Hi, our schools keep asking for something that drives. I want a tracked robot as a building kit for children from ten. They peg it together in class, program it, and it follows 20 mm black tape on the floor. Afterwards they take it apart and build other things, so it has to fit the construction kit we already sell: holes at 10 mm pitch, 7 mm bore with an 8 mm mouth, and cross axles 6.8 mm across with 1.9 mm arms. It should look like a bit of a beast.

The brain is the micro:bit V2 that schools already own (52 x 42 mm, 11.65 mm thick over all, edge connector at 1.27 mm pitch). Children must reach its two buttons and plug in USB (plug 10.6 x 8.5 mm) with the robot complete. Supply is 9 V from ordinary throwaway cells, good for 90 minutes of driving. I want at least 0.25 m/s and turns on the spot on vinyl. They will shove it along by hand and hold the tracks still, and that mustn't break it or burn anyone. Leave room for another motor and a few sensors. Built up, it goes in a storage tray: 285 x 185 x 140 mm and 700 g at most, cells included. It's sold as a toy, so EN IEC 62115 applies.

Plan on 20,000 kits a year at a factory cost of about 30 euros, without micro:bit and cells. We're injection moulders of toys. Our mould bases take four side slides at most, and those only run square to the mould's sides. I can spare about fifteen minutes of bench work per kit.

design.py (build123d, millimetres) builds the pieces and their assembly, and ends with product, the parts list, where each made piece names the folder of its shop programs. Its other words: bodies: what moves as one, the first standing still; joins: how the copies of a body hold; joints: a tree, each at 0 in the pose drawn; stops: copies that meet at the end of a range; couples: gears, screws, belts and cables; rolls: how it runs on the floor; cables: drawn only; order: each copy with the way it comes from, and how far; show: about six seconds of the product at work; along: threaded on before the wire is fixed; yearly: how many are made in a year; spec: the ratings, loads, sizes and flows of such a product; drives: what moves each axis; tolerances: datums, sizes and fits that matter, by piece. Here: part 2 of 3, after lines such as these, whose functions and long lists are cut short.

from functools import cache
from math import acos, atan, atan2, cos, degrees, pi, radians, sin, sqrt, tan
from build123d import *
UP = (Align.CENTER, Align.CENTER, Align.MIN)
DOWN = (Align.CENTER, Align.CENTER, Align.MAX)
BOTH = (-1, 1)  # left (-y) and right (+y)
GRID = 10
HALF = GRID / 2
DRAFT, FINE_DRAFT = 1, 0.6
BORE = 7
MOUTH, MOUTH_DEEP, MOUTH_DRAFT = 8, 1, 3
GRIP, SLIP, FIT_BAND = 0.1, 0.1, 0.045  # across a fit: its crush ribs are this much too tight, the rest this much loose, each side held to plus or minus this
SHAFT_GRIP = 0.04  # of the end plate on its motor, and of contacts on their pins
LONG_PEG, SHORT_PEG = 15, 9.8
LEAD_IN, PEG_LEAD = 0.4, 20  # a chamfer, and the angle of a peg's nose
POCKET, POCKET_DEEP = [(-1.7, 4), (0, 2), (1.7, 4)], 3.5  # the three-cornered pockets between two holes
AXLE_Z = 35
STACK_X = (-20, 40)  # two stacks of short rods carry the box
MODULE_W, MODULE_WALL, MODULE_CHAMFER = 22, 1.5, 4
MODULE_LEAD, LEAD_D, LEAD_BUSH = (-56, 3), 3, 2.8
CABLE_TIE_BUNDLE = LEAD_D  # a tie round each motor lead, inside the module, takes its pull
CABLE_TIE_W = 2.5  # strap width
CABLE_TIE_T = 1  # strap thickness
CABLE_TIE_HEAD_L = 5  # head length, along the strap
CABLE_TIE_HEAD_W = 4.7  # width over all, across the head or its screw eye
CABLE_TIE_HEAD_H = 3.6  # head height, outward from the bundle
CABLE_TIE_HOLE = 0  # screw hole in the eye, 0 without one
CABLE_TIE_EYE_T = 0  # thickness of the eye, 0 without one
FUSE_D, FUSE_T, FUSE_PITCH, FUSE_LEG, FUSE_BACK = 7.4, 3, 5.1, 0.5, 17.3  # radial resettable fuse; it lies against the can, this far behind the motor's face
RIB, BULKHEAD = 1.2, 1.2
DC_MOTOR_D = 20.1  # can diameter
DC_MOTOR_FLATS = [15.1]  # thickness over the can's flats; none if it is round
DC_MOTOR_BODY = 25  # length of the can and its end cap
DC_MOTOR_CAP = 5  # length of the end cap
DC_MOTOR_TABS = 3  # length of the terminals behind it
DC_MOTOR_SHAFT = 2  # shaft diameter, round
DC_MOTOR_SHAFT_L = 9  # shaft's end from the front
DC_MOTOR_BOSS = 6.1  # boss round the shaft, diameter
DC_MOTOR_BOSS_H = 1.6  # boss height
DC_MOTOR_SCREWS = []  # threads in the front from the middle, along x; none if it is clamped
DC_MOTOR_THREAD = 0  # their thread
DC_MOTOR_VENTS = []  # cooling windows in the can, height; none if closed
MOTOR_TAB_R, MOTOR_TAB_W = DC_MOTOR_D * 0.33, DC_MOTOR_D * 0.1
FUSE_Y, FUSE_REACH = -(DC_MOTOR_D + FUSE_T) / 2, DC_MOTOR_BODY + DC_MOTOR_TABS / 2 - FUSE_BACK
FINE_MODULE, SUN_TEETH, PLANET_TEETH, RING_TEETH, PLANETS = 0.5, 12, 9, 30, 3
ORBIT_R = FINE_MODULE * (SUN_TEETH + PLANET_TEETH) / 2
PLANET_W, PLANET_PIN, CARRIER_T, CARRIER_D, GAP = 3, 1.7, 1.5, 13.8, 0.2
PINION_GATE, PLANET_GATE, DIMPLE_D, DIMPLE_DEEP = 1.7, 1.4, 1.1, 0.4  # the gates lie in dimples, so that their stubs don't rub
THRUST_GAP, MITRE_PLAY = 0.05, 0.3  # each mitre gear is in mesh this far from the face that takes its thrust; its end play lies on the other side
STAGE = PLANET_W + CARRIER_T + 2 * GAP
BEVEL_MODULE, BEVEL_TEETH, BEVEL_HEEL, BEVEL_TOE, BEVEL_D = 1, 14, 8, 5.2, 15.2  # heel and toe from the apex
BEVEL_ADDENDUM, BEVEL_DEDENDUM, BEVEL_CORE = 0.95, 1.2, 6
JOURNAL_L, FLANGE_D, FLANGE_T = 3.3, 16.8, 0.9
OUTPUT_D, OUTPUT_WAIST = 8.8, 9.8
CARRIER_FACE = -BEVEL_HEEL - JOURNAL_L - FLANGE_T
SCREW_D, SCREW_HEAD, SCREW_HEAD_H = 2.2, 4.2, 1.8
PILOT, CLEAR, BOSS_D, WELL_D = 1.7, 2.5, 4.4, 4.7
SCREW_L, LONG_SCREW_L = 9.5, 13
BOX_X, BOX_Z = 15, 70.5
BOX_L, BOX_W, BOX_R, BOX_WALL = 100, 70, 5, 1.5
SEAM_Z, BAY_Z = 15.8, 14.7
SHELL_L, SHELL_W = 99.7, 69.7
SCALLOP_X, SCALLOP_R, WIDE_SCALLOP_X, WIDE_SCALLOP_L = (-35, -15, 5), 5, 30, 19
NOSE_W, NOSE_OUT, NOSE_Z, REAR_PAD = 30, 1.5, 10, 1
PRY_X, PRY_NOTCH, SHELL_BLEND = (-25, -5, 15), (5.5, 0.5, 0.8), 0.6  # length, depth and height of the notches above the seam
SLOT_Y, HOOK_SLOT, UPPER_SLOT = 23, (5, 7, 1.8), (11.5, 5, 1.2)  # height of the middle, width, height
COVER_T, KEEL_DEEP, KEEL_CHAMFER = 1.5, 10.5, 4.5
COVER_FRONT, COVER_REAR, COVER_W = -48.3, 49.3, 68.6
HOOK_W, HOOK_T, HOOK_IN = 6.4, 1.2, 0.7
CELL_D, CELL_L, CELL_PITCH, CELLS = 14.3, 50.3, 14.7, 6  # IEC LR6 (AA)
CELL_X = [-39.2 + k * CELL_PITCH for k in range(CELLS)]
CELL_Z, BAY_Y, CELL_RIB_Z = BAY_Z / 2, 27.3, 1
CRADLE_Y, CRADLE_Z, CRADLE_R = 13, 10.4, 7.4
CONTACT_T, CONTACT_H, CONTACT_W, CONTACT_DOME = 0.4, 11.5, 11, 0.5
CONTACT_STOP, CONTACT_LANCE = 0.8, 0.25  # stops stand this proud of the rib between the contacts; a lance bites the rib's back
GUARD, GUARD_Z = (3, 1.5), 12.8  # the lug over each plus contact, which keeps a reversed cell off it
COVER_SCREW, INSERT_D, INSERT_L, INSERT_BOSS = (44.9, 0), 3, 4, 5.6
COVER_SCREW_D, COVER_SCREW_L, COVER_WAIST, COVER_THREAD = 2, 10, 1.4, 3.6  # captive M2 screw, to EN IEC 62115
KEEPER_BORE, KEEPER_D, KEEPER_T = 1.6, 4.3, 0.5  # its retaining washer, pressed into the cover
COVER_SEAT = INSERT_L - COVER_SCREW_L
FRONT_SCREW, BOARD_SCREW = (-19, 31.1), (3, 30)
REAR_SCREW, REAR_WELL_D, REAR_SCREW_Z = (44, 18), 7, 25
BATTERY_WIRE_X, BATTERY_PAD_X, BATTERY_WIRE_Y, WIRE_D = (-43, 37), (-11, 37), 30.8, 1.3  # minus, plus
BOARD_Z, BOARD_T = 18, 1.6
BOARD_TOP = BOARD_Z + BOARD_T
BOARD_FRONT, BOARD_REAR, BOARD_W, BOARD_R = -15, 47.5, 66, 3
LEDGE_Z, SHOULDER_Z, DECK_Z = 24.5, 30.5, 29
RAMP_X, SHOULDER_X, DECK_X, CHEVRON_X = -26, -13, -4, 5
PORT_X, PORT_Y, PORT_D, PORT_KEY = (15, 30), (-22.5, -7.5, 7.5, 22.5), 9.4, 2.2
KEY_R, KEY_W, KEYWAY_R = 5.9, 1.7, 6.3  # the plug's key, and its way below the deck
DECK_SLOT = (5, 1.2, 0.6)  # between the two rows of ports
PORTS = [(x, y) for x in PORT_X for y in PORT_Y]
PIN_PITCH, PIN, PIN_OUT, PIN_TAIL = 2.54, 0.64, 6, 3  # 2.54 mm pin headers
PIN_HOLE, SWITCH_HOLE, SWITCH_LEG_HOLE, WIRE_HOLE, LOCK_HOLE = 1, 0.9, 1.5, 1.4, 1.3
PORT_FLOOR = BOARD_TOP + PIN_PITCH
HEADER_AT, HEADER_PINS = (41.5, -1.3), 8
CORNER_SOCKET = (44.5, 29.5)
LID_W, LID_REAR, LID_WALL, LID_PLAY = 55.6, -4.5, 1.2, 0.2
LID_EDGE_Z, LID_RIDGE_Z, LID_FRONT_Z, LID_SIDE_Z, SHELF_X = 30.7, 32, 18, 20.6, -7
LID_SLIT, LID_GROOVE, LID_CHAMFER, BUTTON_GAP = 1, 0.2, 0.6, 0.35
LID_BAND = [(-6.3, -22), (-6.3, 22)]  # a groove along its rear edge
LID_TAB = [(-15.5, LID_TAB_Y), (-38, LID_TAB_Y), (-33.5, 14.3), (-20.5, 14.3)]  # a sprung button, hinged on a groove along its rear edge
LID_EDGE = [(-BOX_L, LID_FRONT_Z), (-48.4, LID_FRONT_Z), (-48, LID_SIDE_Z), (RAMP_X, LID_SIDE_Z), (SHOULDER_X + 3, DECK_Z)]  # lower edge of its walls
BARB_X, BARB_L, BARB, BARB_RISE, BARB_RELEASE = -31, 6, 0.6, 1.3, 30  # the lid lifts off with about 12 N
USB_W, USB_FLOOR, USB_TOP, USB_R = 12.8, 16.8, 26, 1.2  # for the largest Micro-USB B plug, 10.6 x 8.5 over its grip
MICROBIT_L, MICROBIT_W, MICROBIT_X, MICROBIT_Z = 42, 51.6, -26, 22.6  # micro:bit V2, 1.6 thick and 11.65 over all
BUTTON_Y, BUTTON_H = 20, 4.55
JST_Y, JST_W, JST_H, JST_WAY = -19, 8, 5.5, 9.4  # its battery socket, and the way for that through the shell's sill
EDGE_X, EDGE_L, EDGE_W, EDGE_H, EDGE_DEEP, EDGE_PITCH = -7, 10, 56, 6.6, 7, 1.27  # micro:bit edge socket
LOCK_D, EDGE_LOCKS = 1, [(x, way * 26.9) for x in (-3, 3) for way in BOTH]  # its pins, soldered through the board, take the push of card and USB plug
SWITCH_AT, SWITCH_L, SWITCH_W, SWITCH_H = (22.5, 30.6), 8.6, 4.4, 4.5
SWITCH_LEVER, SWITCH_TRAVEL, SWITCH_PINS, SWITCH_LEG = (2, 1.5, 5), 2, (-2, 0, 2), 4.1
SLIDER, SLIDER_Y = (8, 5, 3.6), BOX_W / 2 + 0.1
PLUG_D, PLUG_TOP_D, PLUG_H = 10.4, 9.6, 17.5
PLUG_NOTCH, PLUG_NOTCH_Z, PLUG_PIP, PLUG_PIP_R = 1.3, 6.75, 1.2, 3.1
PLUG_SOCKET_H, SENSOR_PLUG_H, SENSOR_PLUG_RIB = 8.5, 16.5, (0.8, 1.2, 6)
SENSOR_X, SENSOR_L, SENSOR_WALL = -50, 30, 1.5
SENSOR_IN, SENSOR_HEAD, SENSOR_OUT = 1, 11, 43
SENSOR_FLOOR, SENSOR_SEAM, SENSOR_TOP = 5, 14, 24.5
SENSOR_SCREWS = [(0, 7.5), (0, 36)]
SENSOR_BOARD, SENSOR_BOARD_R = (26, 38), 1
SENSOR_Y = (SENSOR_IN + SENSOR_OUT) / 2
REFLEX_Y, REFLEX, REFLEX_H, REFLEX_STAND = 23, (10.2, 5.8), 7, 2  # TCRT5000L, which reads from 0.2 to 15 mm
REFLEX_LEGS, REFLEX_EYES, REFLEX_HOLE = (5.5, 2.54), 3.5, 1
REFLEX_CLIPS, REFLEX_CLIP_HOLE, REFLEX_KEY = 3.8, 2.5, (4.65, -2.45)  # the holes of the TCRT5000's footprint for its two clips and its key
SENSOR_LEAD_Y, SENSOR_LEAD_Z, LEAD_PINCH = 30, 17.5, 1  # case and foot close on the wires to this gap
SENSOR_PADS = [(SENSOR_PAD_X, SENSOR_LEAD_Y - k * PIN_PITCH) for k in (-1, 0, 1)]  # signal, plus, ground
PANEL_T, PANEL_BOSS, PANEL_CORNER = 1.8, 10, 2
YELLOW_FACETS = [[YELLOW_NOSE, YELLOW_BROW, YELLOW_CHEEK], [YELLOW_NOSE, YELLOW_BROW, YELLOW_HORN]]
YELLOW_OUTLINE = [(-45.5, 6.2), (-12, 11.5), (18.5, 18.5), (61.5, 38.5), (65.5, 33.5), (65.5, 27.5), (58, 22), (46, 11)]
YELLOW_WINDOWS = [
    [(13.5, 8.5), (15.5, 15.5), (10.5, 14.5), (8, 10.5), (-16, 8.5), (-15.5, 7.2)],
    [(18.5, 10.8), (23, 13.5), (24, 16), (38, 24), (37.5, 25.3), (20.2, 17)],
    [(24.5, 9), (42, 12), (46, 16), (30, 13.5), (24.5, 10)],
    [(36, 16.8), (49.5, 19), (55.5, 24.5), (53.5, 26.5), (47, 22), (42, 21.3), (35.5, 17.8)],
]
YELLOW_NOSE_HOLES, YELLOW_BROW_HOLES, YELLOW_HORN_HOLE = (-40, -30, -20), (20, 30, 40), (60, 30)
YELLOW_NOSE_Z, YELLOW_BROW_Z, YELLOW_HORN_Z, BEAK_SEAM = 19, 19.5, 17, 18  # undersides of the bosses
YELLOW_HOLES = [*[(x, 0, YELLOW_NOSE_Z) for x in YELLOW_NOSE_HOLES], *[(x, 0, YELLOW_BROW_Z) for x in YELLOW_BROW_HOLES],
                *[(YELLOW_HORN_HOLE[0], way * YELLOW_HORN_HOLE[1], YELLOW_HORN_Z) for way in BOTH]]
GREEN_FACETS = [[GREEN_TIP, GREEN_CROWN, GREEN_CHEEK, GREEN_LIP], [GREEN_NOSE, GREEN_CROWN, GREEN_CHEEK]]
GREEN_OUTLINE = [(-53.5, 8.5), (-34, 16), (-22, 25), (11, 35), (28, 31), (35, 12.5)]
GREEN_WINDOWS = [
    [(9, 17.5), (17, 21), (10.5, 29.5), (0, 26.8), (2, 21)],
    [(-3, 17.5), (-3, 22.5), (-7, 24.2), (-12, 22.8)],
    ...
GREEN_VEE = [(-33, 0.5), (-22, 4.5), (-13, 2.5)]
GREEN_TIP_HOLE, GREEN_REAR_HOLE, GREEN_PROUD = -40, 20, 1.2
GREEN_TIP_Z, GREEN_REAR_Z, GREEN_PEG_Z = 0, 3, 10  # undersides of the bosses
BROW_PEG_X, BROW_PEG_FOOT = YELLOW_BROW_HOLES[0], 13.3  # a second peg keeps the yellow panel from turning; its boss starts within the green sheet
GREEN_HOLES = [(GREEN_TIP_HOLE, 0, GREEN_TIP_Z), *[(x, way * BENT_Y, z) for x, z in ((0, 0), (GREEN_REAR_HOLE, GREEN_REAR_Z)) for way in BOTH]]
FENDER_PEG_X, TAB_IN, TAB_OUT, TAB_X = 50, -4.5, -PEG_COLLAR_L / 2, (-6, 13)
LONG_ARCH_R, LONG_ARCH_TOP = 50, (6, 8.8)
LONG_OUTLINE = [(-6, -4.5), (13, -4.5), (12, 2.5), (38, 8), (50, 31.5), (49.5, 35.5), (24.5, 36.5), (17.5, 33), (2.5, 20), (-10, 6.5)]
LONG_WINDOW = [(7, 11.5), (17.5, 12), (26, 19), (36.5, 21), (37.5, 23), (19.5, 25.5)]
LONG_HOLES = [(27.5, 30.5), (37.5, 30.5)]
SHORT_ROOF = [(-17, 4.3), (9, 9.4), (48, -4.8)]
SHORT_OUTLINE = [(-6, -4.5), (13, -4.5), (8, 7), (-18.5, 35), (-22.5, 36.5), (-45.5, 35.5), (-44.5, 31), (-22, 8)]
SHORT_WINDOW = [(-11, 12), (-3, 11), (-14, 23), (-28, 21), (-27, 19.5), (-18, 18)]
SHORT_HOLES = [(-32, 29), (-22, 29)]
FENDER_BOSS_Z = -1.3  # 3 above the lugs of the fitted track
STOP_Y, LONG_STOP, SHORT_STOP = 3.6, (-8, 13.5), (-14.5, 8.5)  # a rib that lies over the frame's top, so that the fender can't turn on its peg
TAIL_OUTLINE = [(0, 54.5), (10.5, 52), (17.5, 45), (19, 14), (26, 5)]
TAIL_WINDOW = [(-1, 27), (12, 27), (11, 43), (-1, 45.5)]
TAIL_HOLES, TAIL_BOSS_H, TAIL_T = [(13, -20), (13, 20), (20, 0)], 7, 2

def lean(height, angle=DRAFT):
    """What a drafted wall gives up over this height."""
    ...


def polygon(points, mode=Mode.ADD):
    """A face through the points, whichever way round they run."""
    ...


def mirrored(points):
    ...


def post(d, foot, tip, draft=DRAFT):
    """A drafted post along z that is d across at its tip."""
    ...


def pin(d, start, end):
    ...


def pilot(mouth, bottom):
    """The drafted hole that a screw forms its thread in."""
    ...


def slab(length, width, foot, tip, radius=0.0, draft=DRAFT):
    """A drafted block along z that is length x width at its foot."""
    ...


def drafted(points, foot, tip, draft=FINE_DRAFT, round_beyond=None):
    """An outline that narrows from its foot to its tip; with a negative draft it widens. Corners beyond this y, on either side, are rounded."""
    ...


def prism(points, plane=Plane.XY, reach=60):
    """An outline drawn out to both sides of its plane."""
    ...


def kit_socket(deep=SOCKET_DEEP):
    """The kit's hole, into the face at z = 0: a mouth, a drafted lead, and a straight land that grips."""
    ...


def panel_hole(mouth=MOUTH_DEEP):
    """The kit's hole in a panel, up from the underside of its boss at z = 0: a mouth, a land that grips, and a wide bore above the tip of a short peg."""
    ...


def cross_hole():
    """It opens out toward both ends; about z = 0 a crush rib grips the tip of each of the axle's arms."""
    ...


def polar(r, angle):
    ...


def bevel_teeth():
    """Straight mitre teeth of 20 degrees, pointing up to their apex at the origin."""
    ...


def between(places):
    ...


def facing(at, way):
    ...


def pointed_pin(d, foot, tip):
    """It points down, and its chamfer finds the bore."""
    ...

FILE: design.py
def make_bevel_carrier():
    """The last carrier, with its journal and mitre teeth; the origin is their apex."""
    with BuildPart() as carrier:
        add(bevel_teeth())
        add(pin(BEVEL_D, -BEVEL_HEEL, CARRIER_FACE))
        add(pin(FLANGE_D, CARRIER_FACE, CARRIER_FACE + FLANGE_T))
        add(post(BEVEL_CORE, 0, CARRIER_FACE + CARRIER_T), mode=Mode.SUBTRACT)
        with PolarLocations(ORBIT_R, PLANETS):
            add(pointed_pin(PLANET_PIN, CARRIER_FACE, CARRIER_FACE - PLANET_W))
        add(pointed_pin(DC_MOTOR_SHAFT, CARRIER_FACE, CARRIER_FACE - STAGE + GAP))  # the middle carrier turns on this pin
    return carrier.part


def make_output_gear():
    """Mitre gear on a hub that runs across the module and takes a cross axle from either side."""
    side, wall = MODULE_W / 2, MODULE_W / 2 - MODULE_WALL
    back, front = THRUST_GAP - wall, wall - MITRE_PLAY
    with BuildPart() as gear:
        with Locations(Rot(Z=180 / BEVEL_TEETH)):
            add(bevel_teeth())
        add(pin(BEVEL_D, -BEVEL_HEEL, back))
        chamfer(gear.faces().sort_by(Axis.Z)[0].edges(), LEAD_IN)
        add(post(OUTPUT_WAIST - 0.1, -BEVEL_HEEL, front))
        for shoulder, end in ((back, -side), (front, side)):
            add(post(OUTPUT_D - 2 * lean(MODULE_WALL), shoulder, end))
        add(cross_hole(), mode=Mode.SUBTRACT)
    return gear.part


def dc_motor_helper(width, top, length):
    with BuildSketch(Plane.XY.offset(top)) as outline:
        Circle(width / 2)
        for flats in DC_MOTOR_FLATS:
            Rectangle(width + 1, flats + width - DC_MOTOR_D, mode=Mode.INTERSECT)
    return extrude(outline.sketch, -length)


def make_dc_motor_motor():
    top = Align.CENTER, Align.CENTER, Align.MAX
    with BuildPart() as motor:
        add(dc_motor_helper(DC_MOTOR_D, 0, DC_MOTOR_BODY - DC_MOTOR_CAP))
        fillet(motor.faces().sort_by(Axis.Z)[-1].edges(), 0.9)  # the can is drawn from sheet
        add(dc_motor_helper(DC_MOTOR_D - 1, DC_MOTOR_CAP - DC_MOTOR_BODY, DC_MOTOR_CAP))  # plastic end cap
        Cylinder(DC_MOTOR_BOSS / 2, DC_MOTOR_BOSS_H, align=(Align.CENTER, Align.CENTER, Align.MIN))
        Cylinder(DC_MOTOR_SHAFT / 2 + 0.02, 2 * DC_MOTOR_BOSS_H + 2, mode=Mode.SUBTRACT)
        with Locations((0, 0, -DC_MOTOR_BODY)):
            Cylinder(DC_MOTOR_BOSS / 2, DC_MOTOR_TABS / 2, align=top)  # rear bearing
        with Locations((-MOTOR_TAB_R, 0, -DC_MOTOR_BODY), (MOTOR_TAB_R, 0, -DC_MOTOR_BODY)):
            Box(0.4, MOTOR_TAB_W, DC_MOTOR_TABS, align=top)  # terminals
        for x in DC_MOTOR_SCREWS:
            with Locations((x, 0, 0)):
                Cylinder(DC_MOTOR_THREAD / 2, 6, mode=Mode.SUBTRACT)
        for high in DC_MOTOR_VENTS:
            with Locations((0, DC_MOTOR_D / 2, -high), (0, -DC_MOTOR_D / 2, -high)):
                Box(DC_MOTOR_D * 0.35, 4, high, mode=Mode.SUBTRACT)
    return motor.part


def make_dc_motor_shaft():
    with BuildPart() as shaft:
        with Locations((0, 0, -DC_MOTOR_BOSS_H - 0.9)):
            Cylinder(DC_MOTOR_SHAFT / 2, DC_MOTOR_SHAFT_L + DC_MOTOR_BOSS_H + 0.9, align=(Align.CENTER, Align.CENTER, Align.MIN))
        chamfer(shaft.edges().group_by(Axis.Z)[-1], 0.2)
    return shaft.part


def make_capacitor():
    """A ceramic disc whose legs span the motor's tabs, in the motor's coordinates but for a quarter turn about z."""
    with BuildPart() as capacitor:
        with Locations(Pos(0, 0, -DC_MOTOR_BODY - DC_MOTOR_TABS + 0.5) * Rot(X=90)):
            Cylinder(0.25, 2 * MOTOR_TAB_R - 0.4)
        with Locations(Pos(0, 0, -DC_MOTOR_BODY - DC_MOTOR_TABS - 1) * Rot(Y=90)):
            Cylinder(2, 2)
    return capacitor.part


def make_motor_fuse():
    """A disc about the y axis. One leg is bent up to the motor's lower tab; the red core goes to the other."""
    with BuildPart() as fuse:
        Cylinder(FUSE_D / 2, FUSE_T, rotation=(90, 0, 0))
        fillet(fuse.edges().filter_by(GeomType.CIRCLE), FUSE_T / 3)
        with Locations(*[facing((0, 0, way * FUSE_PITCH / 2), (-1, 0, 0)) for way in BOTH]):
            add(pin(FUSE_LEG, 0, FUSE_REACH + FUSE_LEG))
        with Locations(facing((-FUSE_REACH, 0, -FUSE_PITCH / 2), (0, 1, 0))):
            add(pin(FUSE_LEG - SHAFT_GRIP, 0, 1 - FUSE_Y - MOTOR_TAB_R))
    return fuse.part


def make_cable_tie_tie():
    r = CABLE_TIE_BUNDLE / 2
    with BuildPart() as tie:
        with Locations((-r - CABLE_TIE_T / 2, 0, -r - CABLE_TIE_HEAD_H / 2)):
            Box(CABLE_TIE_HEAD_L, CABLE_TIE_HEAD_W, CABLE_TIE_HEAD_H)
            fillet(tie.edges().filter_by(Axis.Z), CABLE_TIE_HEAD_L / 5)
            fillet(tie.faces().sort_by(Axis.Z)[0].edges(), CABLE_TIE_T / 3)
            Box(CABLE_TIE_T * 2, CABLE_TIE_W + 0.6, CABLE_TIE_HEAD_H, mode=Mode.SUBTRACT)  # the slot for the tail
            Box(CABLE_TIE_T, CABLE_TIE_W, CABLE_TIE_HEAD_H)  # the tail, cut flush
        with BuildSketch(Plane.XZ):  # the strap leaves the head sideways and comes back down into it
            Circle(r + CABLE_TIE_T)
            with Locations((-(r + CABLE_TIE_T) / 2, -(r + CABLE_TIE_T) / 2)):
                Rectangle(r + CABLE_TIE_T, r + CABLE_TIE_T)
            Circle(r, mode=Mode.SUBTRACT)
            with Locations((-r / 2, -r / 2)):
                Rectangle(r, r, mode=Mode.SUBTRACT)
        extrude(amount=CABLE_TIE_W / 2, both=True)
        if CABLE_TIE_HOLE:  # the screw eye below the head, its back flush with the head's side, so that the tail runs along the wall
            with BuildSketch(Plane((-r - CABLE_TIE_T / 2 - CABLE_TIE_HEAD_L / 2, 0, -r - CABLE_TIE_HEAD_H - CABLE_TIE_HOLE), (0, 1, 0), (1, 0, 0))):
                Circle(CABLE_TIE_HOLE)
                with Locations((0, CABLE_TIE_HOLE / 2 + 0.5)):
                    Rectangle(1.4 * CABLE_TIE_HOLE, CABLE_TIE_HOLE + 1)
                Circle(CABLE_TIE_HOLE / 2, mode=Mode.SUBTRACT)
            extrude(amount=CABLE_TIE_EYE_T)
    return tie.part


def make_screw(length):
    """Pan-head screw for plastics; the head bears at z = 0."""
    with BuildPart() as screw:
        with BuildSketch(Plane.XZ):
            polygon([(0, -length), (0.2, -length), (SCREW_D / 2, 1.8 - length), (SCREW_D / 2, 0),
                     (SCREW_HEAD / 2, 0), (SCREW_HEAD / 2, 1.1), (1.4, SCREW_HEAD_H), (0, SCREW_HEAD_H)])
        revolve(axis=Axis.Z)
        with Locations(Pos(Z=SCREW_HEAD_H), Pos(Z=SCREW_HEAD_H) * Rot(Z=90)):
            Box(2.2, 0.5, 1, align=DOWN, mode=Mode.SUBTRACT)
    return screw.part


def make_cover_screw():
    """Pan-head machine screw, waisted between head and thread; the head bears at z = 0."""
    with BuildPart() as screw:
        with BuildSketch(Plane.XZ):
            r, waist, thread_end = COVER_SCREW_D / 2, COVER_WAIST / 2, COVER_THREAD - COVER_SCREW_L
            polygon([(0, -COVER_SCREW_L), (r - 0.25, -COVER_SCREW_L), (r, 0.25 - COVER_SCREW_L), (r, thread_end), (waist, thread_end), (waist, -1), (r, -0.7), (r, 0),
                     (2 * r, 0), (2 * r, 0.7), (1.2, 1.6), (0, 1.6)])
        revolve(axis=Axis.Z)
        with Locations(Pos(Z=1.6), Pos(Z=1.6) * Rot(Z=90)):
            Box(2, 0.5, 1, align=DOWN, mode=Mode.SUBTRACT)
    return screw.part


def make_keeper():
    with BuildPart() as washer:
        add(pin(KEEPER_D, 0, KEEPER_T))
        add(pin(KEEPER_BORE, 0, KEEPER_T), mode=Mode.SUBTRACT)
    return washer.part


def make_insert():
    with BuildPart() as insert:
        add(pin(INSERT_D, 0, -INSERT_L))
        add(pin(COVER_SCREW_D, 0, -INSERT_L), mode=Mode.SUBTRACT)
    return insert.part


# ---------------------------------------------------------------- control box

def pair(at):
    """A place and its mirror image across the robot."""
    return [(at[0], way * at[1]) for way in BOTH]


def scallops(more=0.0):
    """The round lugs along both sides of the seam, and the wide one behind them."""
    with BuildPart() as lugs:
        with BuildSketch(Plane.XZ.offset(BOX_W / 2), Plane.XZ.offset(-BOX_W / 2)):
            with Locations(*[(x, SEAM_Z) for x in SCALLOP_X]):
                Circle(SCALLOP_R + more)
            with Locations((WIDE_SCALLOP_X, SEAM_Z)):
                SlotOverall(WIDE_SCALLOP_L + 2 * more, 2 * (SCALLOP_R + more))
        extrude(amount=BOX_WALL + 0.2 + 2 * more, both=True)
    return lugs.part


def base_room():
    return slab(BOX_L - 2 * BOX_WALL, BOX_W - 2 * BOX_WALL, 0, BAY_Z, BOX_R - BOX_WALL, FINE_DRAFT)


def contact_stops():
    """A strip along each contact rib, with a seat left free for every contact"""
    with BuildPart() as stops:
        with Locations(*pair((0, BAY_Y))):
            add(slab(BOX_L - BOX_WALL, 2 * CONTACT_STOP, BAY_Z, CELL_RIB_Z, draft=0.5))
        for places, way, width in ((between(CELL_X)[::2], -1, CELL_PITCH), (between(CELL_X)[1::2], 1, CELL_PITCH), ((CELL_X[0], CELL_X[-1]), 1, 0)):
            with Locations(*[(x, way * BAY_Y) for x in places]):
                add(slab(width + CONTACT_W + 2 * GAP, GRID, BAY_Z, 0, draft=-0.5), mode=Mode.SUBTRACT)
    return stops.part


def make_box_base():
    """The battery bay, open downward; its roof carries the board."""
    front = -BOX_L / 2
    with BuildPart() as cradles:
        with Locations(*pair((0, CRADLE_Y))):
            add(slab(BOX_L - BOX_WALL, RIB, BAY_Z + 0.5, CRADLE_Z, draft=FINE_DRAFT))
        with Locations(*[Pos(x, 0, CELL_Z) * Rot(X=90) for x in CELL_X]):
            Cylinder(CRADLE_R, BOX_W, mode=Mode.SUBTRACT)
    with BuildPart() as base:
        add(slab(BOX_L, BOX_W, 0, SEAM_Z, BOX_R, FINE_DRAFT))
        with Locations((front, 0)):
            add(slab(2 * NOSE_OUT, NOSE_W, 0, NOSE_Z, draft=FINE_DRAFT))
        add(base_room(), mode=Mode.SUBTRACT)
        with Locations(*pair((0, BAY_Y + RIB / 2))):
            add(slab(BOX_L - BOX_WALL, RIB + 2 * lean(BAY_Z - CELL_RIB_Z, 0.5), BAY_Z, CELL_RIB_Z, draft=0.5))  # contact ribs
        add(contact_stops())
        add(cradles.part)
        add(scallops(0.1), mode=Mode.SUBTRACT)
        with Locations((BOX_L / 2 - BOX_WALL - 0.5, 0)):
            add(slab(2 * RIB, INSERT_BOSS - 1, BAY_Z, 0, draft=FINE_DRAFT))  # ties the insert's boss to the wall
        with Locations(COVER_SCREW):
            add(post(INSERT_BOSS, BAY_Z, 0))
            add(pin(INSERT_D, 0, INSERT_L), mode=Mode.SUBTRACT)
            add(post(CLEAR - 0.2, INSERT_L, 2 * INSERT_L), mode=Mode.SUBTRACT)
        with Locations(*[(x, way * BAY_Y) for x, way in zip(CELL_X, BOTH * 3)]):
            add(slab(GUARD[0], 2 * GUARD[1], BAY_Z, GUARD_Z))
        with Locations(*pair((MICROBIT_X, BUTTON_Y))):
            add(post(RIB * 2, SEAM_Z, MICROBIT_Z - GAP))  # under the micro:bit's buttons
        with Locations(*pair(BOARD_SCREW), *pair(REAR_SCREW)):
            add(post(BOSS_D, BAY_Z + 0.5, BOARD_Z))
            add(post(BOSS_D, BAY_Z + 0.5, BOARD_TOP - SCREW_L - 2))
            add(pilot(BOARD_Z, BOARD_TOP - SCREW_L - 1), mode=Mode.SUBTRACT)
        with Locations(*pair(FRONT_SCREW)):
            add(pin(CLEAR, BAY_Z, SEAM_Z), mode=Mode.SUBTRACT)
        with Locations(*[(x, BATTERY_WIRE_Y) for x in BATTERY_WIRE_X]):
            add(pin(CLEAR, BAY_Z, SEAM_Z), mode=Mode.SUBTRACT)
        for z, width, height in (HOOK_SLOT, UPPER_SLOT):
            with Locations(*[(front, way * SLOT_Y, z) for way in BOTH]):
                Box(2 * BOX_WALL + 1, width, height, mode=Mode.SUBTRACT)
    return base.part


def keel(wall=0.0):
    """The cover's keel, or with a wall the room in it."""
    front, rear, bottom = -BOX_L / 2 - NOSE_OUT + wall, BOX_L / 2 - 1 - wall, -KEEL_DEEP + wall
    chamfer_in = KEEL_CHAMFER - wall * (2 - sqrt(2))
    with BuildPart() as part:
        with Locations(((front + rear) / 2, 0)):
            add(slab(rear - front, NOSE_W - 2 * wall, 0, bottom))
        chamfer(part.faces().sort_by(Axis.Z)[0].edges(), chamfer_in)
    return part.part


def make_battery_cover():
    """Two hooks in front, one captive screw behind; the keel has the sockets that the box stands on."""
    front, rear = COVER_FRONT, COVER_REAR
    hook_z, _, hook_h = HOOK_SLOT
    sockets = [(x - BOX_X, 0) for x in STACK_X]
    with BuildPart() as cover:
        with Locations(((front + rear) / 2, 0)):
            add(slab(rear - front, COVER_W, 0, -COVER_T, BOX_R - 1.5))
        add(keel())
        add(keel(COVER_T), mode=Mode.SUBTRACT)
        with Locations(*sockets):
            add(post(GRID - 0.4, 0.5 - KEEL_DEEP, -COVER_T))
        with Locations(*[(x, y, -KEEL_DEEP) for x, y in sockets]):
            add(kit_socket(), rotation=(180, 0, 0), mode=Mode.SUBTRACT)
        with Locations(COVER_SCREW):
            add(post(WELL_D + 2 * RIB, 1 - KEEL_DEEP, 0))
            add(post(WELL_D, -KEEL_DEEP, COVER_SEAT), mode=Mode.SUBTRACT)
            add(pin(CLEAR, COVER_SEAT, COVER_SEAT + COVER_T), mode=Mode.SUBTRACT)
            add(post(KEEPER_D - GRIP, 0, COVER_SEAT + COVER_T), mode=Mode.SUBTRACT)  # the washer's room, which the loosened thread draws back into
        with Locations(*pair((front + HOOK_T / 2 + 0.1, SLOT_Y))):
            add(slab(HOOK_T + 0.2, HOOK_W, 0, hook_z + hook_h / 2 - GAP))
        with Locations(*[(front + HOOK_T / 2, way * SLOT_Y, hook_z - hook_h / 2) for way in BOTH]):
            Box(HOOK_T / 2 + GAP + HOOK_IN, HOOK_W - 0.4, hook_h - GAP, align=(Align.MAX, Align.CENTER, Align.MIN))
    return cover.part


def shell_body(wall=0.0):
    """The outside of the smoked shell, or with a wall the room in it."""
    far = BOX_L
    top = [(-far, LEDGE_Z), (RAMP_X + wall / 4, LEDGE_Z), (SHOULDER_X + wall / 4, SHOULDER_Z), (2 * (DECK_X - wall), SHOULDER_Z), (DECK_X - 2 * wall, DECK_Z), (far, DECK_Z)]
    with BuildPart() as body:
        add(slab(SHELL_L - 2 * wall, SHELL_W - 2 * wall, SEAM_Z, SHOULDER_Z + 1, BOX_R - wall, FINE_DRAFT))
        add(prism([(x, z - wall) for x, z in top] + [(far, 0), (-far, 0)], Plane.XZ), mode=Mode.INTERSECT)
        if not wall:
            upper = body.edges().filter_by(lambda edge: min(end.Z for end in edge.vertices()) > SEAM_Z + 1)
            fillet(upper.filter_by(lambda edge: abs(edge.center().Y) > GRID or abs(edge.center().X) > SHELL_L / 2 - 1), SHELL_BLEND)
    return body.part


def lid_opening():
    """What the shell leaves open for the lid."""
    with BuildPart() as opening:
        add(prism([(-BOX_L, LID_FRONT_Z), (SHELF_X, LID_FRONT_Z), (SHELF_X, DECK_Z), (LID_REAR + LID_PLAY, DECK_Z), (LID_REAR + LID_PLAY, 40), (-BOX_L, 40)], Plane.XZ))
        add(slab(2 * BOX_L, LID_W + 2 * LID_PLAY, LID_FRONT_Z, 40, draft=-FINE_DRAFT), mode=Mode.INTERSECT)
    return opening.part


def deck_holes():
    """Ports with their key ways, the header's window, screw wells and corner sockets."""
    with BuildPart() as holes:
        with Locations(*PORTS):
            add(post(PORT_D, DECK_Z + 2, PORT_FLOOR + 1))
            add(pin(PORT_D + 0.8, DECK_Z - 0.5, DECK_Z + 2))
            with Locations((-PORT_D / 2, 0)):
                add(slab(2 * PORT_KEY, PORT_KEY + GAP, DECK_Z + 2, DECK_Z - 0.5, 0.8))
                add(slab(2 * KEYWAY_R - PORT_D + 2 * lean(DECK_Z - PORT_FLOOR), PORT_KEY, DECK_Z, PORT_FLOOR + 1))
        with Locations((sum(PORT_X) / 2, 0)):
            add(slab(*DECK_SLOT[:2], DECK_Z, DECK_Z - DECK_SLOT[2], 0.5))
        with Locations((*HEADER_AT, DECK_Z)):
            Box(3 * PIN_PITCH + 1.2, HEADER_PINS * PIN_PITCH + 1.2, 2 * BOX_WALL, mode=Mode.ADD)
        with Locations(*pair(REAR_SCREW)):
            add(post(REAR_WELL_D - 0.4, DECK_Z + 2, REAR_SCREW_Z))
        with Locations(*[(x, y, DECK_Z) for x, y in pair(CORNER_SOCKET)]):
            add(kit_socket(SHORT_PEG / 2 + GAP))
    return holes.part


def switch_notch():
    with BuildPart() as notch:
        with Locations((SWITCH_AT[0], BOX_W / 2)):
            add(slab(SWITCH_LEVER[0] + SWITCH_TRAVEL + 2.4, 3 * BOX_WALL + 1, SEAM_Z - SCALLOP_R - 1, BOARD_TOP + SWITCH_W - 0.8, draft=MOUTH_DRAFT))
    return notch.part


def pry_notches():
    length, depth, height = PRY_NOTCH
    with BuildPart() as notches:
        with Locations(*[(x, way * SHELL_W / 2) for x in PRY_X for way in BOTH]):
            add(slab(length, 2 * depth, SEAM_Z, SEAM_Z + height, draft=5))
    return notches.part


def make_box_shell():
    under = DECK_Z - BOX_WALL / 2
    with BuildPart() as lugs:
        add(slab(SHELL_L, SHELL_W, SEAM_Z, SEAM_Z - SCALLOP_R, BOX_R, FINE_DRAFT))
        add(slab(SHELL_L - 2 * BOX_WALL, SHELL_W - 2 * BOX_WALL, SEAM_Z, SEAM_Z - SCALLOP_R, BOX_R - BOX_WALL, -FINE_DRAFT), mode=Mode.SUBTRACT)
        add(scallops(), mode=Mode.INTERSECT)
    with BuildPart() as bosses:
        with Locations(*pair(FRONT_SCREW)):
            add(post(BOSS_D + 1, SHOULDER_Z, SEAM_Z))
        add(shell_body(BOX_WALL / 2), mode=Mode.INTERSECT)
    with BuildPart() as shell:
        add(shell_body())
        with BuildSketch(Plane.XY.offset(DECK_Z - 0.5)):
            polygon([(2 * DECK_X, -BOX_W / 2 + 3), (DECK_X, -BOX_W / 2 + 3), (CHEVRON_X + 3, 0), (DECK_X, BOX_W / 2 - 3), (2 * DECK_X, BOX_W / 2 - 3)])
        extrude(amount=SHOULDER_Z - DECK_Z + 0.5, taper=30)  # the chevron behind the lid
        with Locations((SHELL_L / 2, 0)):
            add(slab(2 * REAR_PAD, NOSE_W, SEAM_Z, DECK_Z, draft=FINE_DRAFT))
        add(shell_body(BOX_WALL), mode=Mode.SUBTRACT)
        add(lugs.part)
        with Locations((-BOX_L / 2 - NOSE_OUT / 2 - 0.05, 0)):
            add(slab(NOSE_OUT - 0.1, NOSE_W - 0.4, SEAM_Z, NOSE_Z + 0.1, draft=FINE_DRAFT))  # front lug
        with Locations((-BOX_L / 2, 0)):
            add(slab(2 * NOSE_OUT, NOSE_W - 0.4, SEAM_Z, LID_FRONT_Z, draft=FINE_DRAFT))
        with Locations(*PORTS):
            add(post(PORT_D + 2 * RIB, under, PORT_FLOOR + 1))
            with Locations((-PORT_D / 2, 0)):
                add(slab(2 * (KEYWAY_R + RIB) - PORT_D, PORT_KEY + 2 * RIB, under, PORT_FLOOR + 1))
        with Locations(*pair(CORNER_SOCKET)):
            add(post(GRID - 0.6, under, DECK_Z - SHORT_PEG / 2 - BOX_WALL))
        with Locations(*pair(REAR_SCREW)):
            add(post(REAR_WELL_D + 2.8, under, REAR_SCREW_Z - BOX_WALL))
            add(post(BOSS_D + 0.6, REAR_SCREW_Z - 1, BOARD_TOP))
            add(post(CLEAR, BOARD_TOP, REAR_SCREW_Z), mode=Mode.SUBTRACT)
        add(bosses.part)
        with Locations(*pair((BARB_X - BARB_L / 2 - LID_PLAY - RIB / 2, LID_W / 2 + RIB))):
            add(slab(RIB, 3 * RIB, LEDGE_Z - BOX_WALL / 2, LID_SIDE_Z + 0.5))  # stops in front of the lid's barbs
        with Locations(*pair(FRONT_SCREW)):
            add(pilot(SEAM_Z, BAY_Z + SCREW_L + 1), mode=Mode.SUBTRACT)
        add(deck_holes(), mode=Mode.SUBTRACT)
        add(lid_opening(), mode=Mode.SUBTRACT)
        with Locations((-BOX_L / 2, 0)):
            add(slab(4 * NOSE_OUT, USB_W, LID_FRONT_Z + 1, USB_FLOOR, draft=5), mode=Mode.SUBTRACT)
        with Locations((-BOX_L / 2, JST_Y)):
            add(slab(4 * NOSE_OUT, JST_WAY, LID_FRONT_Z, USB_FLOOR, draft=5), mode=Mode.SUBTRACT)
        add(switch_notch(), mode=Mode.SUBTRACT)
        add(pry_notches(), mode=Mode.SUBTRACT)
    return shell.part


def lid_body(wall=0.0):
    """The outside of the lid, or with a wall the room in it; it runs on past the lid's rear edge."""
    half = LID_W / 2 + 1
    with BuildPart() as body:
        add(slab(SHELL_L - 2 * wall, LID_W - 2 * wall, LID_FRONT_Z, LID_RIDGE_Z + 1, draft=FINE_DRAFT))
        add(prism([(-half, 0), (half, 0), (half, LID_EDGE_Z - wall), (0, LID_RIDGE_Z - wall), (-half, LID_EDGE_Z - wall)], Plane.YZ), mode=Mode.INTERSECT)
        if not wall:
            chamfer(body.edges().filter_by(lambda edge: edge.center().Z > DECK_Z and abs(edge.center().Y) > 1), LID_CHAMFER)
    return body.part


def usb_notch():
    with BuildPart() as notch:
        with Locations((-SHELL_L / 2, 0)):
            add(slab(4 * LID_WALL + 2, USB_W, LID_FRONT_Z, USB_TOP, draft=5))
        fillet(notch.edges().filter_by(Axis.X).group_by(Axis.Z)[-1], USB_R)
    return notch.part


def lid_slits(edges):
    with BuildPart() as slits:
        with BuildSketch(Plane.XY.offset(LID_EDGE_Z - LID_WALL - 0.1)):
            for a, b in edges:
                SlotCenterPoint((Vector(a) + b) / 2, b, LID_SLIT)
        extrude(amount=3)
    return slits.part


def make_box_lid():
    """It covers the micro:bit; two sprung tabs press its buttons. Its barbs are ramped both ways, so a finger in the USB notch lifts it off."""
    side = LID_EDGE + [(LID_REAR, DECK_Z), (LID_REAR, 40), (-BOX_L, 40)]
    ramp = [(y, LEDGE_Z - BOX_WALL - (y - LID_PLAY) / tan(radians(BARB_RELEASE))) for y in (BARB, -0.5)]
    barb = [(-0.5, LID_SIDE_Z), (0, LID_SIDE_Z), (BARB, LID_SIDE_Z + BARB_RISE), *ramp]
    tabs = (LID_TAB, mirrored(LID_TAB))
    with BuildPart() as grooves:
        add(lid_slits([(tab[0], tab[-1]) for tab in tabs] + [LID_BAND]))
        with Locations((0, 0, -LID_GROOVE)):
            add(lid_body(), mode=Mode.SUBTRACT)
    with BuildPart() as lid:
        add(lid_body())
        add(lid_body(LID_WALL), mode=Mode.SUBTRACT)
        add(prism(side, Plane.XZ), mode=Mode.INTERSECT)
        for way in BOTH:
            add(prism([(way * (LID_W / 2 + y), z) for y, z in barb], Plane.YZ.offset(BARB_X), BARB_L / 2))
        with Locations(((LID_WALL - SHELL_L) / 2, JST_Y)):
            add(slab(LID_WALL, JST_WAY - 2 * LID_PLAY, LID_FRONT_Z, USB_FLOOR + SLIP, draft=5))  # closes the way through the sill
        with Locations(*pair((MICROBIT_X, BUTTON_Y))):
            add(pin(3, MICROBIT_Z + BOARD_T + BUTTON_H + BUTTON_GAP, LID_EDGE_Z - 0.5))
        add(usb_notch(), mode=Mode.SUBTRACT)
        add(lid_slits([edge for tab in tabs for edge in zip(tab, tab[1:])]), mode=Mode.SUBTRACT)
        add(grooves.part, mode=Mode.SUBTRACT)
    return lid.part


def make_cell():
    """AA cell, the cap up."""
    with BuildPart() as cell:
        add(pin(CELL_D, 0, CELL_L - 1.2))
        chamfer(cell.edges().filter_by(GeomType.CIRCLE), 0.4)
        add(pin(5.1, 1, CELL_L))
    return cell.part


def make_contact(springs, domes):
    """A clip-on contact: z from the rib's face into the bay, y up from the cells' axis; springs and domes at these x."""
    places = springs + domes
    bottom = CELL_RIB_Z - CELL_Z
    reach = 2 * BAY_Y - CONTACT_T - CONTACT_DOME - CELL_L
    with BuildPart() as contact:
        with BuildSketch(Plane.YZ):
            polygon([(bottom + CONTACT_H, 0), (bottom + CONTACT_H, CONTACT_T), (bottom - CONTACT_T, CONTACT_T), (bottom - CONTACT_T, -RIB - CONTACT_T),
                     (bottom + 3, -RIB - CONTACT_T), (bottom + 3, -RIB), (bottom + 1.5, CONTACT_LANCE - RIB), (bottom + 1.5, -RIB), (bottom, -RIB), (bottom, 0)])
        extrude(amount=(max(places) - min(places) + CONTACT_W) / 2, both=True)
        for x in springs:
            with Locations((x, 0, CONTACT_T)):
                Cone(4, 2.5, reach - CONTACT_T, align=UP)
                Cone(3.4, 1.9, reach - CONTACT_T, align=UP, mode=Mode.SUBTRACT)
        for x in domes:
            with Locations((x, 0, CONTACT_T)):
                Cone(2.5, 1.8, CONTACT_DOME, align=UP)
    return contact.part


def grid_of(columns, rows):
    return [((i - (columns - 1) / 2) * PIN_PITCH, (j - (rows - 1) / 2) * PIN_PITCH) for i in range(columns) for j in range(rows)]


def make_header(columns, rows):
    with BuildPart() as header:
        Box(columns * PIN_PITCH, rows * PIN_PITCH, PIN_PITCH, align=UP)
        with Locations(*[(x, y, -PIN_TAIL) for x, y in grid_of(columns, rows)]):
            Box(PIN, PIN, PIN_TAIL + PIN_PITCH + PIN_OUT, align=UP)
    return header.part


def make_housing(columns, rows, height):
    """A crimp housing that takes the pins of a header."""
    with BuildPart() as housing:
        Box(columns * PIN_PITCH, rows * PIN_PITCH, height, align=UP)
        with Locations(*grid_of(columns, rows)):
            Box(PIN - SHAFT_GRIP, PIN - SHAFT_GRIP, PIN_OUT + 0.5, align=UP, mode=Mode.SUBTRACT)
        with Locations(*[(x, y, height) for x, y in grid_of(columns, rows)]):
            Cylinder(WIRE_D / 2 + 0.1, 1.5, align=DOWN, mode=Mode.SUBTRACT)
    return housing.part

def make_sensor_plug():
    with BuildPart() as plug:
        add(make_housing(3, 1, SENSOR_PLUG_H))
        with Locations((1.5 * PIN_PITCH, 0, SENSOR_PLUG_H)):
            Box(*SENSOR_PLUG_RIB, align=(Align.MIN, Align.CENTER, Align.MAX))
    return plug.part


def make_plug():
    """The round plug of a motor lead, moulded over its socket and the lead's end; its shoulder lies on the deck at z = 0."""
    nose, socket_top = PORT_FLOOR + 0.5 - DECK_Z, PORT_FLOOR + PLUG_SOCKET_H - DECK_Z
    with BuildPart() as plug:
        Cone(PLUG_D / 2, PLUG_TOP_D / 2, PLUG_H, align=UP)
        fillet(plug.edges().sort_by(Axis.Z)[-1], 0.8)
        add(post(PORT_D - 0.4, 0, nose))
        with Locations((1 - KEY_R, 0)):
            add(slab(2, KEY_W, 0, nose, draft=FINE_DRAFT))  # turned any other way, this key lands on the deck before the socket meets the pins
        with Locations((-PLUG_TOP_D / 2, 0, PLUG_NOTCH_Z)):
            Box(1, PLUG_D, PLUG_NOTCH, align=(Align.MAX, Align.CENTER, Align.CENTER), mode=Mode.SUBTRACT)
        with Locations(polar(PLUG_PIP_R, -pi / 4)):
            add(pin(PLUG_PIP, PLUG_H, PLUG_H - DIMPLE_DEEP), mode=Mode.SUBTRACT)
        with Locations((0, 0, socket_top)):
            Box(2 * PIN_PITCH, 2 * PIN_PITCH, PLUG_SOCKET_H, align=DOWN, mode=Mode.SUBTRACT)
        add(post(LEAD_D, PLUG_H, socket_top, FINE_DRAFT), mode=Mode.SUBTRACT)
        add(post(LEAD_D, PLUG_H, PLUG_H - 2, 15), mode=Mode.SUBTRACT)  # flared, so that the lead can bend
    return plug.part


def make_edge_socket():
    slot_z = MICROBIT_Z - BOARD_TOP
    with BuildPart() as socket:
        Box(EDGE_L, EDGE_W, EDGE_H, align=UP)
        with Locations((-EDGE_L / 2, 0, slot_z)):
            Box(2 * EDGE_DEEP, MICROBIT_W, BOARD_T - SHAFT_GRIP, align=UP, mode=Mode.SUBTRACT)
        with Locations(*EDGE_LOCKS):
            Cylinder(LOCK_D / 2, PIN_TAIL, align=DOWN)
    return socket.part


def make_microbit():
    """Its edge connector points to +x; the buttons and lamps are on top."""
    with BuildPart() as board:
        Box(MICROBIT_L, MICROBIT_W, BOARD_T, align=UP)
        fillet(board.edges().filter_by(Axis.Z).group_by(Axis.X)[0], 3)
        with Locations(*[(0, way * BUTTON_Y, BOARD_T) for way in BOTH]):
            Box(6, 6, BUTTON_H - 1, align=UP)
            Cylinder(1.75, BUTTON_H, align=UP)
        with Locations((-2, 0, BOARD_T)):
            with GridLocations(4, 4, 5, 5):
                Box(1.6, 0.8, 0.6, align=UP)
        with Locations((2.5 - MICROBIT_L / 2, 0)):
            Box(5.5, 7.5, 2.6, align=DOWN)  # USB socket
        with Locations((4 - MICROBIT_L / 2, JST_Y)):
            Box(6, JST_W, JST_H, align=DOWN)  # battery socket
    return board.part


def make_switch():
    """Right-angle slide switch; its lever points to +y."""
    with BuildPart() as switch:
        Box(SWITCH_L, SWITCH_H, SWITCH_W, align=UP)
        with Locations((0, SWITCH_H / 2, SWITCH_W / 2)):
            Box(SWITCH_LEVER[0] + SWITCH_TRAVEL, 2, SWITCH_LEVER[1] + 0.2, mode=Mode.SUBTRACT)
        with Locations(*[(x, 0) for x in SWITCH_PINS]):
            Box(0.6, 0.4, PIN_TAIL, align=DOWN)
        with Locations(*[(way * SWITCH_LEG, 0) for way in BOTH]):
            Box(0.3, 1.1, PIN_TAIL, align=DOWN)
    return switch.part


def make_switch_lever():
    with BuildPart() as lever:
        with Locations((-SWITCH_TRAVEL / 2, SWITCH_H / 2 - 0.95, SWITCH_W / 2)):
            Box(SWITCH_LEVER[0], SWITCH_LEVER[2] + 0.95, SWITCH_LEVER[1], align=(Align.CENTER, Align.MIN, Align.CENTER))
    return lever.part


def make_slider():
    """A ribbed cap on the switch's lever"""
    length, width, height = SLIDER
    with BuildPart() as slider:
        add(slab(length, width, 0, height, 1))
        with Locations(*[(x, 0, height) for x in (-2.5, 0, 2.5)]):
            Box(1, width - 1, 1)
        Box(SWITCH_LEVER[0] - GRIP, SWITCH_LEVER[1] + SLIP, SWITCH_AT[1] + SWITCH_H / 2 + SWITCH_LEVER[2] - SLIDER_Y, align=UP, mode=Mode.SUBTRACT)
    return slider.part


def make_carrier_board():
    """In the box's x and y"""
    with BuildPart() as board:
        with BuildSketch():
            with Locations(((BOARD_FRONT + BOARD_REAR) / 2, 0)):
                RectangleRounded(BOARD_REAR - BOARD_FRONT, BOARD_W, BOARD_R)
            with Locations(*pair(BOARD_SCREW), *pair(REAR_SCREW)):
                Circle(CLEAR / 2, mode=Mode.SUBTRACT)
            with Locations(*[(x + i, y + j) for x, y in PORTS for i, j in grid_of(2, 2)], *[(HEADER_AT[0] + i, HEADER_AT[1] + j) for i, j in grid_of(3, HEADER_PINS)]):
                Circle(PIN_HOLE / 2, mode=Mode.SUBTRACT)
            with Locations(*[(SWITCH_AT[0] + x, SWITCH_AT[1]) for x in SWITCH_PINS]):
                Circle(SWITCH_HOLE / 2, mode=Mode.SUBTRACT)
            with Locations(*[(SWITCH_AT[0] + way * SWITCH_LEG, SWITCH_AT[1]) for way in BOTH]):
                Circle(SWITCH_LEG_HOLE / 2, mode=Mode.SUBTRACT)
            with Locations(*[(x, BATTERY_WIRE_Y) for x in BATTERY_PAD_X]):
                Circle(WIRE_HOLE / 2, mode=Mode.SUBTRACT)
            with Locations(*[(EDGE_X + x, y) for x, y in EDGE_LOCKS]):
                Circle(LOCK_HOLE / 2, mode=Mode.SUBTRACT)
        extrude(amount=BOARD_T)
    return board.part


# ---------------------------------------------------------------- line sensor

def sensor_box(wall, foot, tip, inner=SENSOR_IN):
    with BuildPart() as box:
        with Locations((0, (inner + SENSOR_OUT) / 2)):
            add(slab(SENSOR_L - 2 * wall, SENSOR_OUT - inner - 2 * wall, foot, tip, 2 - wall))
    return box.part


def sensor_notch():
    """The way out for the lead"""
    with BuildPart() as notch:
        with Locations((-SENSOR_L / 2, SENSOR_LEAD_Y)):
            add(slab(3 * SENSOR_WALL, 3 * WIRE_D + 1.2, SENSOR_SEAM, SENSOR_LEAD_Z + LEAD_PINCH / 2, draft=3))
    return notch.part


def make_sensor_case():
    """Open downward; two sockets on top peg it under the centre frame."""
    roof, top = SENSOR_TOP - SENSOR_WALL, AXLE_Z - HALF
    with BuildPart() as case:
        add(sensor_box(0, SENSOR_SEAM, SENSOR_TOP))
        add(sensor_box(SENSOR_WALL, SENSOR_SEAM, roof), mode=Mode.SUBTRACT)
        with Locations(*[(way * GRID, GRID) for way in BOTH]):
            add(post(GRID - 0.7, SENSOR_TOP - 0.5, top - MOUTH_DEEP))
        with Locations(*[(way * GRID, GRID, top) for way in BOTH]):
            add(kit_socket(top - SENSOR_TOP), mode=Mode.SUBTRACT)
        with Locations(*SENSOR_SCREWS):
            add(post(BOSS_D, roof + 0.5, SENSOR_SEAM + BOARD_T))
            add(pilot(SENSOR_SEAM, roof), mode=Mode.SUBTRACT)
        add(sensor_notch(), mode=Mode.SUBTRACT)
    return case.part


def make_sensor_foot():
    """The plate under the board, with the head that holds the reflex pair near the floor."""
    under = SENSOR_SEAM - SENSOR_WALL
    with BuildPart() as foot:
        add(sensor_box(0, SENSOR_SEAM, under))
        add(sensor_box(0.1, SENSOR_SEAM, SENSOR_FLOOR, SENSOR_HEAD))
        add(sensor_box(SENSOR_WALL + 0.1, SENSOR_SEAM, SENSOR_FLOOR + SENSOR_WALL, SENSOR_HEAD), mode=Mode.SUBTRACT)
        with Locations((SENSOR_WALL / 2 + 0.1 - SENSOR_L / 2, SENSOR_LEAD_Y)):
            add(slab(SENSOR_WALL, 3 * WIRE_D + 0.8, SENSOR_SEAM, SENSOR_LEAD_Z - LEAD_PINCH / 2, draft=3))  # grips the lead
        with Locations(SENSOR_SCREWS[1]):
            add(post(WELL_D + 2 * RIB, SENSOR_FLOOR + 0.5, SENSOR_SEAM))
            add(post(WELL_D, SENSOR_FLOOR, under), mode=Mode.SUBTRACT)
        with Locations(*SENSOR_SCREWS):
            add(pin(CLEAR, under, SENSOR_SEAM), mode=Mode.SUBTRACT)
        with Locations((0, REFLEX_Y, SENSOR_FLOOR)):
            Box(REFLEX[0] + 1, REFLEX[1] + 1, 2 * SENSOR_WALL, mode=Mode.SUBTRACT)
    return foot.part


def make_sensor_board():
    """In the sensor's x and y"""
    with BuildPart() as board:
        with BuildSketch():
            with Locations((0, SENSOR_Y)):
                RectangleRounded(*SENSOR_BOARD, SENSOR_BOARD_R)
            with Locations(*SENSOR_SCREWS):
                Circle(CLEAR / 2, mode=Mode.SUBTRACT)
            with Locations(*SENSOR_PADS):
                Circle(PIN_HOLE / 2, mode=Mode.SUBTRACT)
            with Locations((0, REFLEX_Y)), GridLocations(*REFLEX_LEGS, 2, 2):
                Circle(REFLEX_HOLE / 2, mode=Mode.SUBTRACT)
            with Locations((0, REFLEX_Y)), Locations(*pair((0, REFLEX_CLIPS / 2))):
                Circle(REFLEX_CLIP_HOLE / 2, mode=Mode.SUBTRACT)
            with Locations((0, REFLEX_Y)), Locations(REFLEX_KEY):
                Circle(REFLEX_HOLE / 2, mode=Mode.SUBTRACT)
        extrude(amount=BOARD_T)
    return board.part


def make_reflex_pair():
    """Infrared lamp and phototransistor in one block, which looks down from a spacer under the board."""
    with BuildPart() as reflex:
        Box(REFLEX[0] - 1.5, REFLEX[1] - 1, REFLEX_STAND, align=DOWN)
        with Locations((0, 0, -REFLEX_STAND)):
            Box(*REFLEX, REFLEX_H, align=DOWN)
        with Locations(*[(way * REFLEX_EYES / 2, 0, -REFLEX_STAND - REFLEX_H) for way in BOTH]):
            Cylinder(1.5, 1, mode=Mode.SUBTRACT)
        with GridLocations(*REFLEX_LEGS, 2, 2):
            Box(0.5, 0.5, PIN_TAIL, align=UP)
    return reflex.part


# ---------------------------------------------------------------- beak, fenders and tail

def faceted(groups, drop):
    """All that lies this far under a roof of flat facets, each through three points and mirrored across the robot."""
    with BuildPart() as roof:
        for facets in groups:
            with BuildPart() as block:
                Box(200, 140, 160)
                for a, b, c in facets:
                    normal = (Vector(b) - a).cross(Vector(c) - a).normalized()
                    normal = normal if normal.Z > 0 else -normal
                    for way in BOTH if abs(normal.Y) > 1e-6 else (1,):
                        plane = Plane(origin=(a[0], way * a[1], a[2]), z_dir=(normal.X, way * normal.Y, normal.Z))
                        split(bisect_by=plane.offset(-drop), keep=Keep.BOTTOM)
    return roof.part


def beak_sheet(facets, outline, windows, foot):
    tip = foot + 2 * GRID + HALF
    with BuildPart() as sheet:
        add(drafted(outline + mirrored(outline), foot, tip))
        for window in windows:
            add(drafted(window, foot, tip, -FINE_DRAFT), mode=Mode.SUBTRACT)
        add(faceted(facets, 0), mode=Mode.INTERSECT)
        add(faceted(facets, PANEL_T), mode=Mode.SUBTRACT)
    return sheet.part


def row_boss(places, bottom, top):
    """One drafted boss round a row of holes along x."""
    with BuildPart() as boss:
        with BuildSketch(Plane.XY.offset(bottom)):
            with Locations(((places[0][0] + places[-1][0]) / 2, places[0][1])):
                SlotCenterToCenter(places[-1][0] - places[0][0], PANEL_BOSS)
        extrude(amount=top - bottom, taper=-DRAFT)
        with Locations(*[(x, places[0][1]) for x in between([x for x, _ in places])]):  # the kit's pockets core it out
            add([drafted(pocket, bottom, top) for pocket in (POCKET, mirrored(POCKET))], mode=Mode.SUBTRACT)
    return boss.part


def make_yellow_beak():
    nose, brow = [(x, 0) for x in YELLOW_NOSE_HOLES], [(x, 0) for x in YELLOW_BROW_HOLES]
    with BuildPart() as bosses:
        add(row_boss(nose, YELLOW_NOSE_Z, 30))
        add(row_boss(brow, YELLOW_BROW_Z, 30))
        add(post(PANEL_BOSS, 30, BEAK_SEAM))
        with Locations(*pair(YELLOW_HORN_HOLE)):
            add(post(PANEL_BOSS, 24, YELLOW_HORN_Z))
        add(faceted(YELLOW_FACETS, PANEL_T / 2), mode=Mode.INTERSECT)
    with BuildPart() as beak:
        add(beak_sheet(YELLOW_FACETS, YELLOW_OUTLINE, YELLOW_WINDOWS + [mirrored(w) for w in YELLOW_WINDOWS], BEAK_SEAM - HALF))
        add(bosses.part)
        with Locations(*YELLOW_HOLES):
            add(panel_hole(), mode=Mode.SUBTRACT)
        with Locations((0, 0, BEAK_SEAM)):
            add(kit_socket(GRID), rotation=(180, 0, 0), mode=Mode.SUBTRACT)
        add(pin(MOUTH, BEAK_SEAM + LONG_PEG / 2, 30), mode=Mode.SUBTRACT)
    return beak.part


def make_green_beak():
    with BuildPart() as bosses:
        for x, y, bottom in GREEN_HOLES:
            with Locations((x, y)):
                add(post(PANEL_BOSS, 22, bottom))
        add(faceted(GREEN_FACETS, -GREEN_PROUD), mode=Mode.INTERSECT)
    with BuildPart() as beak:
        add(beak_sheet(GREEN_FACETS, GREEN_OUTLINE, GREEN_WINDOWS + [mirrored(w) for w in GREEN_WINDOWS] + [GREEN_VEE + mirrored(GREEN_VEE)], -HALF))
        add(bosses.part)
        add(post(PANEL_BOSS, BEAK_SEAM, GREEN_PEG_Z))  # takes the red peg
        with Locations((BROW_PEG_X, 0)):
            add(post(PANEL_BOSS, BROW_PEG_FOOT, YELLOW_BROW_Z))  # takes a blue peg
        with Locations((BROW_PEG_X, 0, YELLOW_BROW_Z)):
            add(kit_socket(SHORT_PEG / 2 + GAP), mode=Mode.SUBTRACT)
        with Locations((0, 0, BEAK_SEAM)):
            add(kit_socket(GRID), mode=Mode.SUBTRACT)
        with Locations(*GREEN_HOLES):
            add(panel_hole(), mode=Mode.SUBTRACT)
    return beak.part


def long_roof(drop):
    """All that lies this far under the arch of the long fender."""
    with BuildPart() as roof:
        with BuildSketch(Plane.YZ):
            with Locations((LONG_ARCH_TOP[0], LONG_ARCH_TOP[1] - LONG_ARCH_R)):
                Circle(LONG_ARCH_R - drop)
        extrude(amount=80, both=True)
    return roof.part


def short_roof(drop):
    """All that lies this far under the two slopes of the short fender."""
    return prism([(y, z - drop * 1.05) for y, z in SHORT_ROOF] + [(SHORT_ROOF[-1][0], -40), (SHORT_ROOF[0][0], -40)], Plane.YZ, 80)


def fender(roof, outline, window, holes, stop, side):
    with BuildPart() as under:
        with Locations((sum(TAB_X) / 2, (TAB_IN + TAB_OUT) / 2)):
            add(slab(TAB_X[1] - TAB_X[0] - 0.2, TAB_OUT - TAB_IN - 0.1, 9, -HALF, draft=0.5))
        with BuildSketch(Plane.XZ):
            Circle(HALF)
            polygon([(-HALF, 0), (HALF, 0), (HALF + 1, 3), (TAB_X[1], HALF), (TAB_X[1], GRID), (TAB_X[0], GRID)])
        extrude(amount=GRID, both=True, mode=Mode.INTERSECT)
        add(row_boss(holes, FENDER_BOSS_Z, 8))
        with Locations((sum(stop) / 2, STOP_Y)):
            add(slab(stop[1] - stop[0], RIB, 8, HALF + SLIP))
        add(roof(PANEL_T / 2), mode=Mode.INTERSECT)
    with BuildPart() as panel:
        add(drafted(outline, -GRID, GRID, round_beyond=3 * GRID))
        add(drafted(window, -GRID, GRID, -FINE_DRAFT), mode=Mode.SUBTRACT)
        add(roof(0), mode=Mode.INTERSECT)
        add(roof(PANEL_T), mode=Mode.SUBTRACT)
        add(under.part)
        with Locations(*[(x, y, FENDER_BOSS_Z) for x, y in holes]):
            add(panel_hole(0), mode=Mode.SUBTRACT)
        with Locations(Rot(X=90)):
            add(pin(BORE, 0, GRID), mode=Mode.SUBTRACT)
        if side < 0:
            mirror(about=Plane.XZ, mode=Mode.REPLACE)
    return panel.part


def make_long_fender(side):
    return fender(long_roof, LONG_OUTLINE, LONG_WINDOW, LONG_HOLES, LONG_STOP, side)


def make_short_fender(side):
    return fender(short_roof, SHORT_OUTLINE, SHORT_WINDOW, SHORT_HOLES, SHORT_STOP, side)


def make_tail():
    """A flat wing; two lugs with a hole each peg it to the rear rod."""
    with BuildPart() as tail:
        add(drafted(TAIL_OUTLINE + mirrored(TAIL_OUTLINE), HALF - TAIL_T, HALF, DRAFT, round_beyond=GRID))
        for window in (TAIL_WINDOW, mirrored(TAIL_WINDOW)):
            add(prism(window), mode=Mode.SUBTRACT)
        with Locations(*TAIL_HOLES):
            add(post(PANEL_BOSS, HALF - 0.5, HALF - TAIL_BOSS_H))
        with Locations(*[(x, y, HALF - TAIL_BOSS_H) for x, y in TAIL_HOLES]):
            add(panel_hole(), mode=Mode.SUBTRACT)
        with Locations(*pair((HALF / 2, GRID))):
            add(slab(HALF, GRID, HALF - TAIL_T, -HALF, draft=0.5))
        with Locations(*[facing((0, way * GRID, 0), (-1, 0, 0)) for way in BOTH]):
            add(kit_socket(HALF), mode=Mode.SUBTRACT)
    return tail.part


# ---------------------------------------------------------------- where everything stands

def upright(x, y, z, turn=0.0):
    """Own z toward the robot's left, own y up, then turned about that z."""
    return Pos(x, y, z) * Plane.XZ.location * Rot(Z=turn)


def across(x, z):
    """A rod that lies across the robot with its holes lengthwise."""
    return Plane(origin=(x, 0, z), x_dir=(0, 1, 0), z_dir=(1, 0, 0)).location


def outward(x, y, turn=0.0):
    """A place at the height of the axles; own z points away from the robot's middle."""
    return upright(x, y, AXLE_Z, turn) * Rot(X=180 * (y > 0))
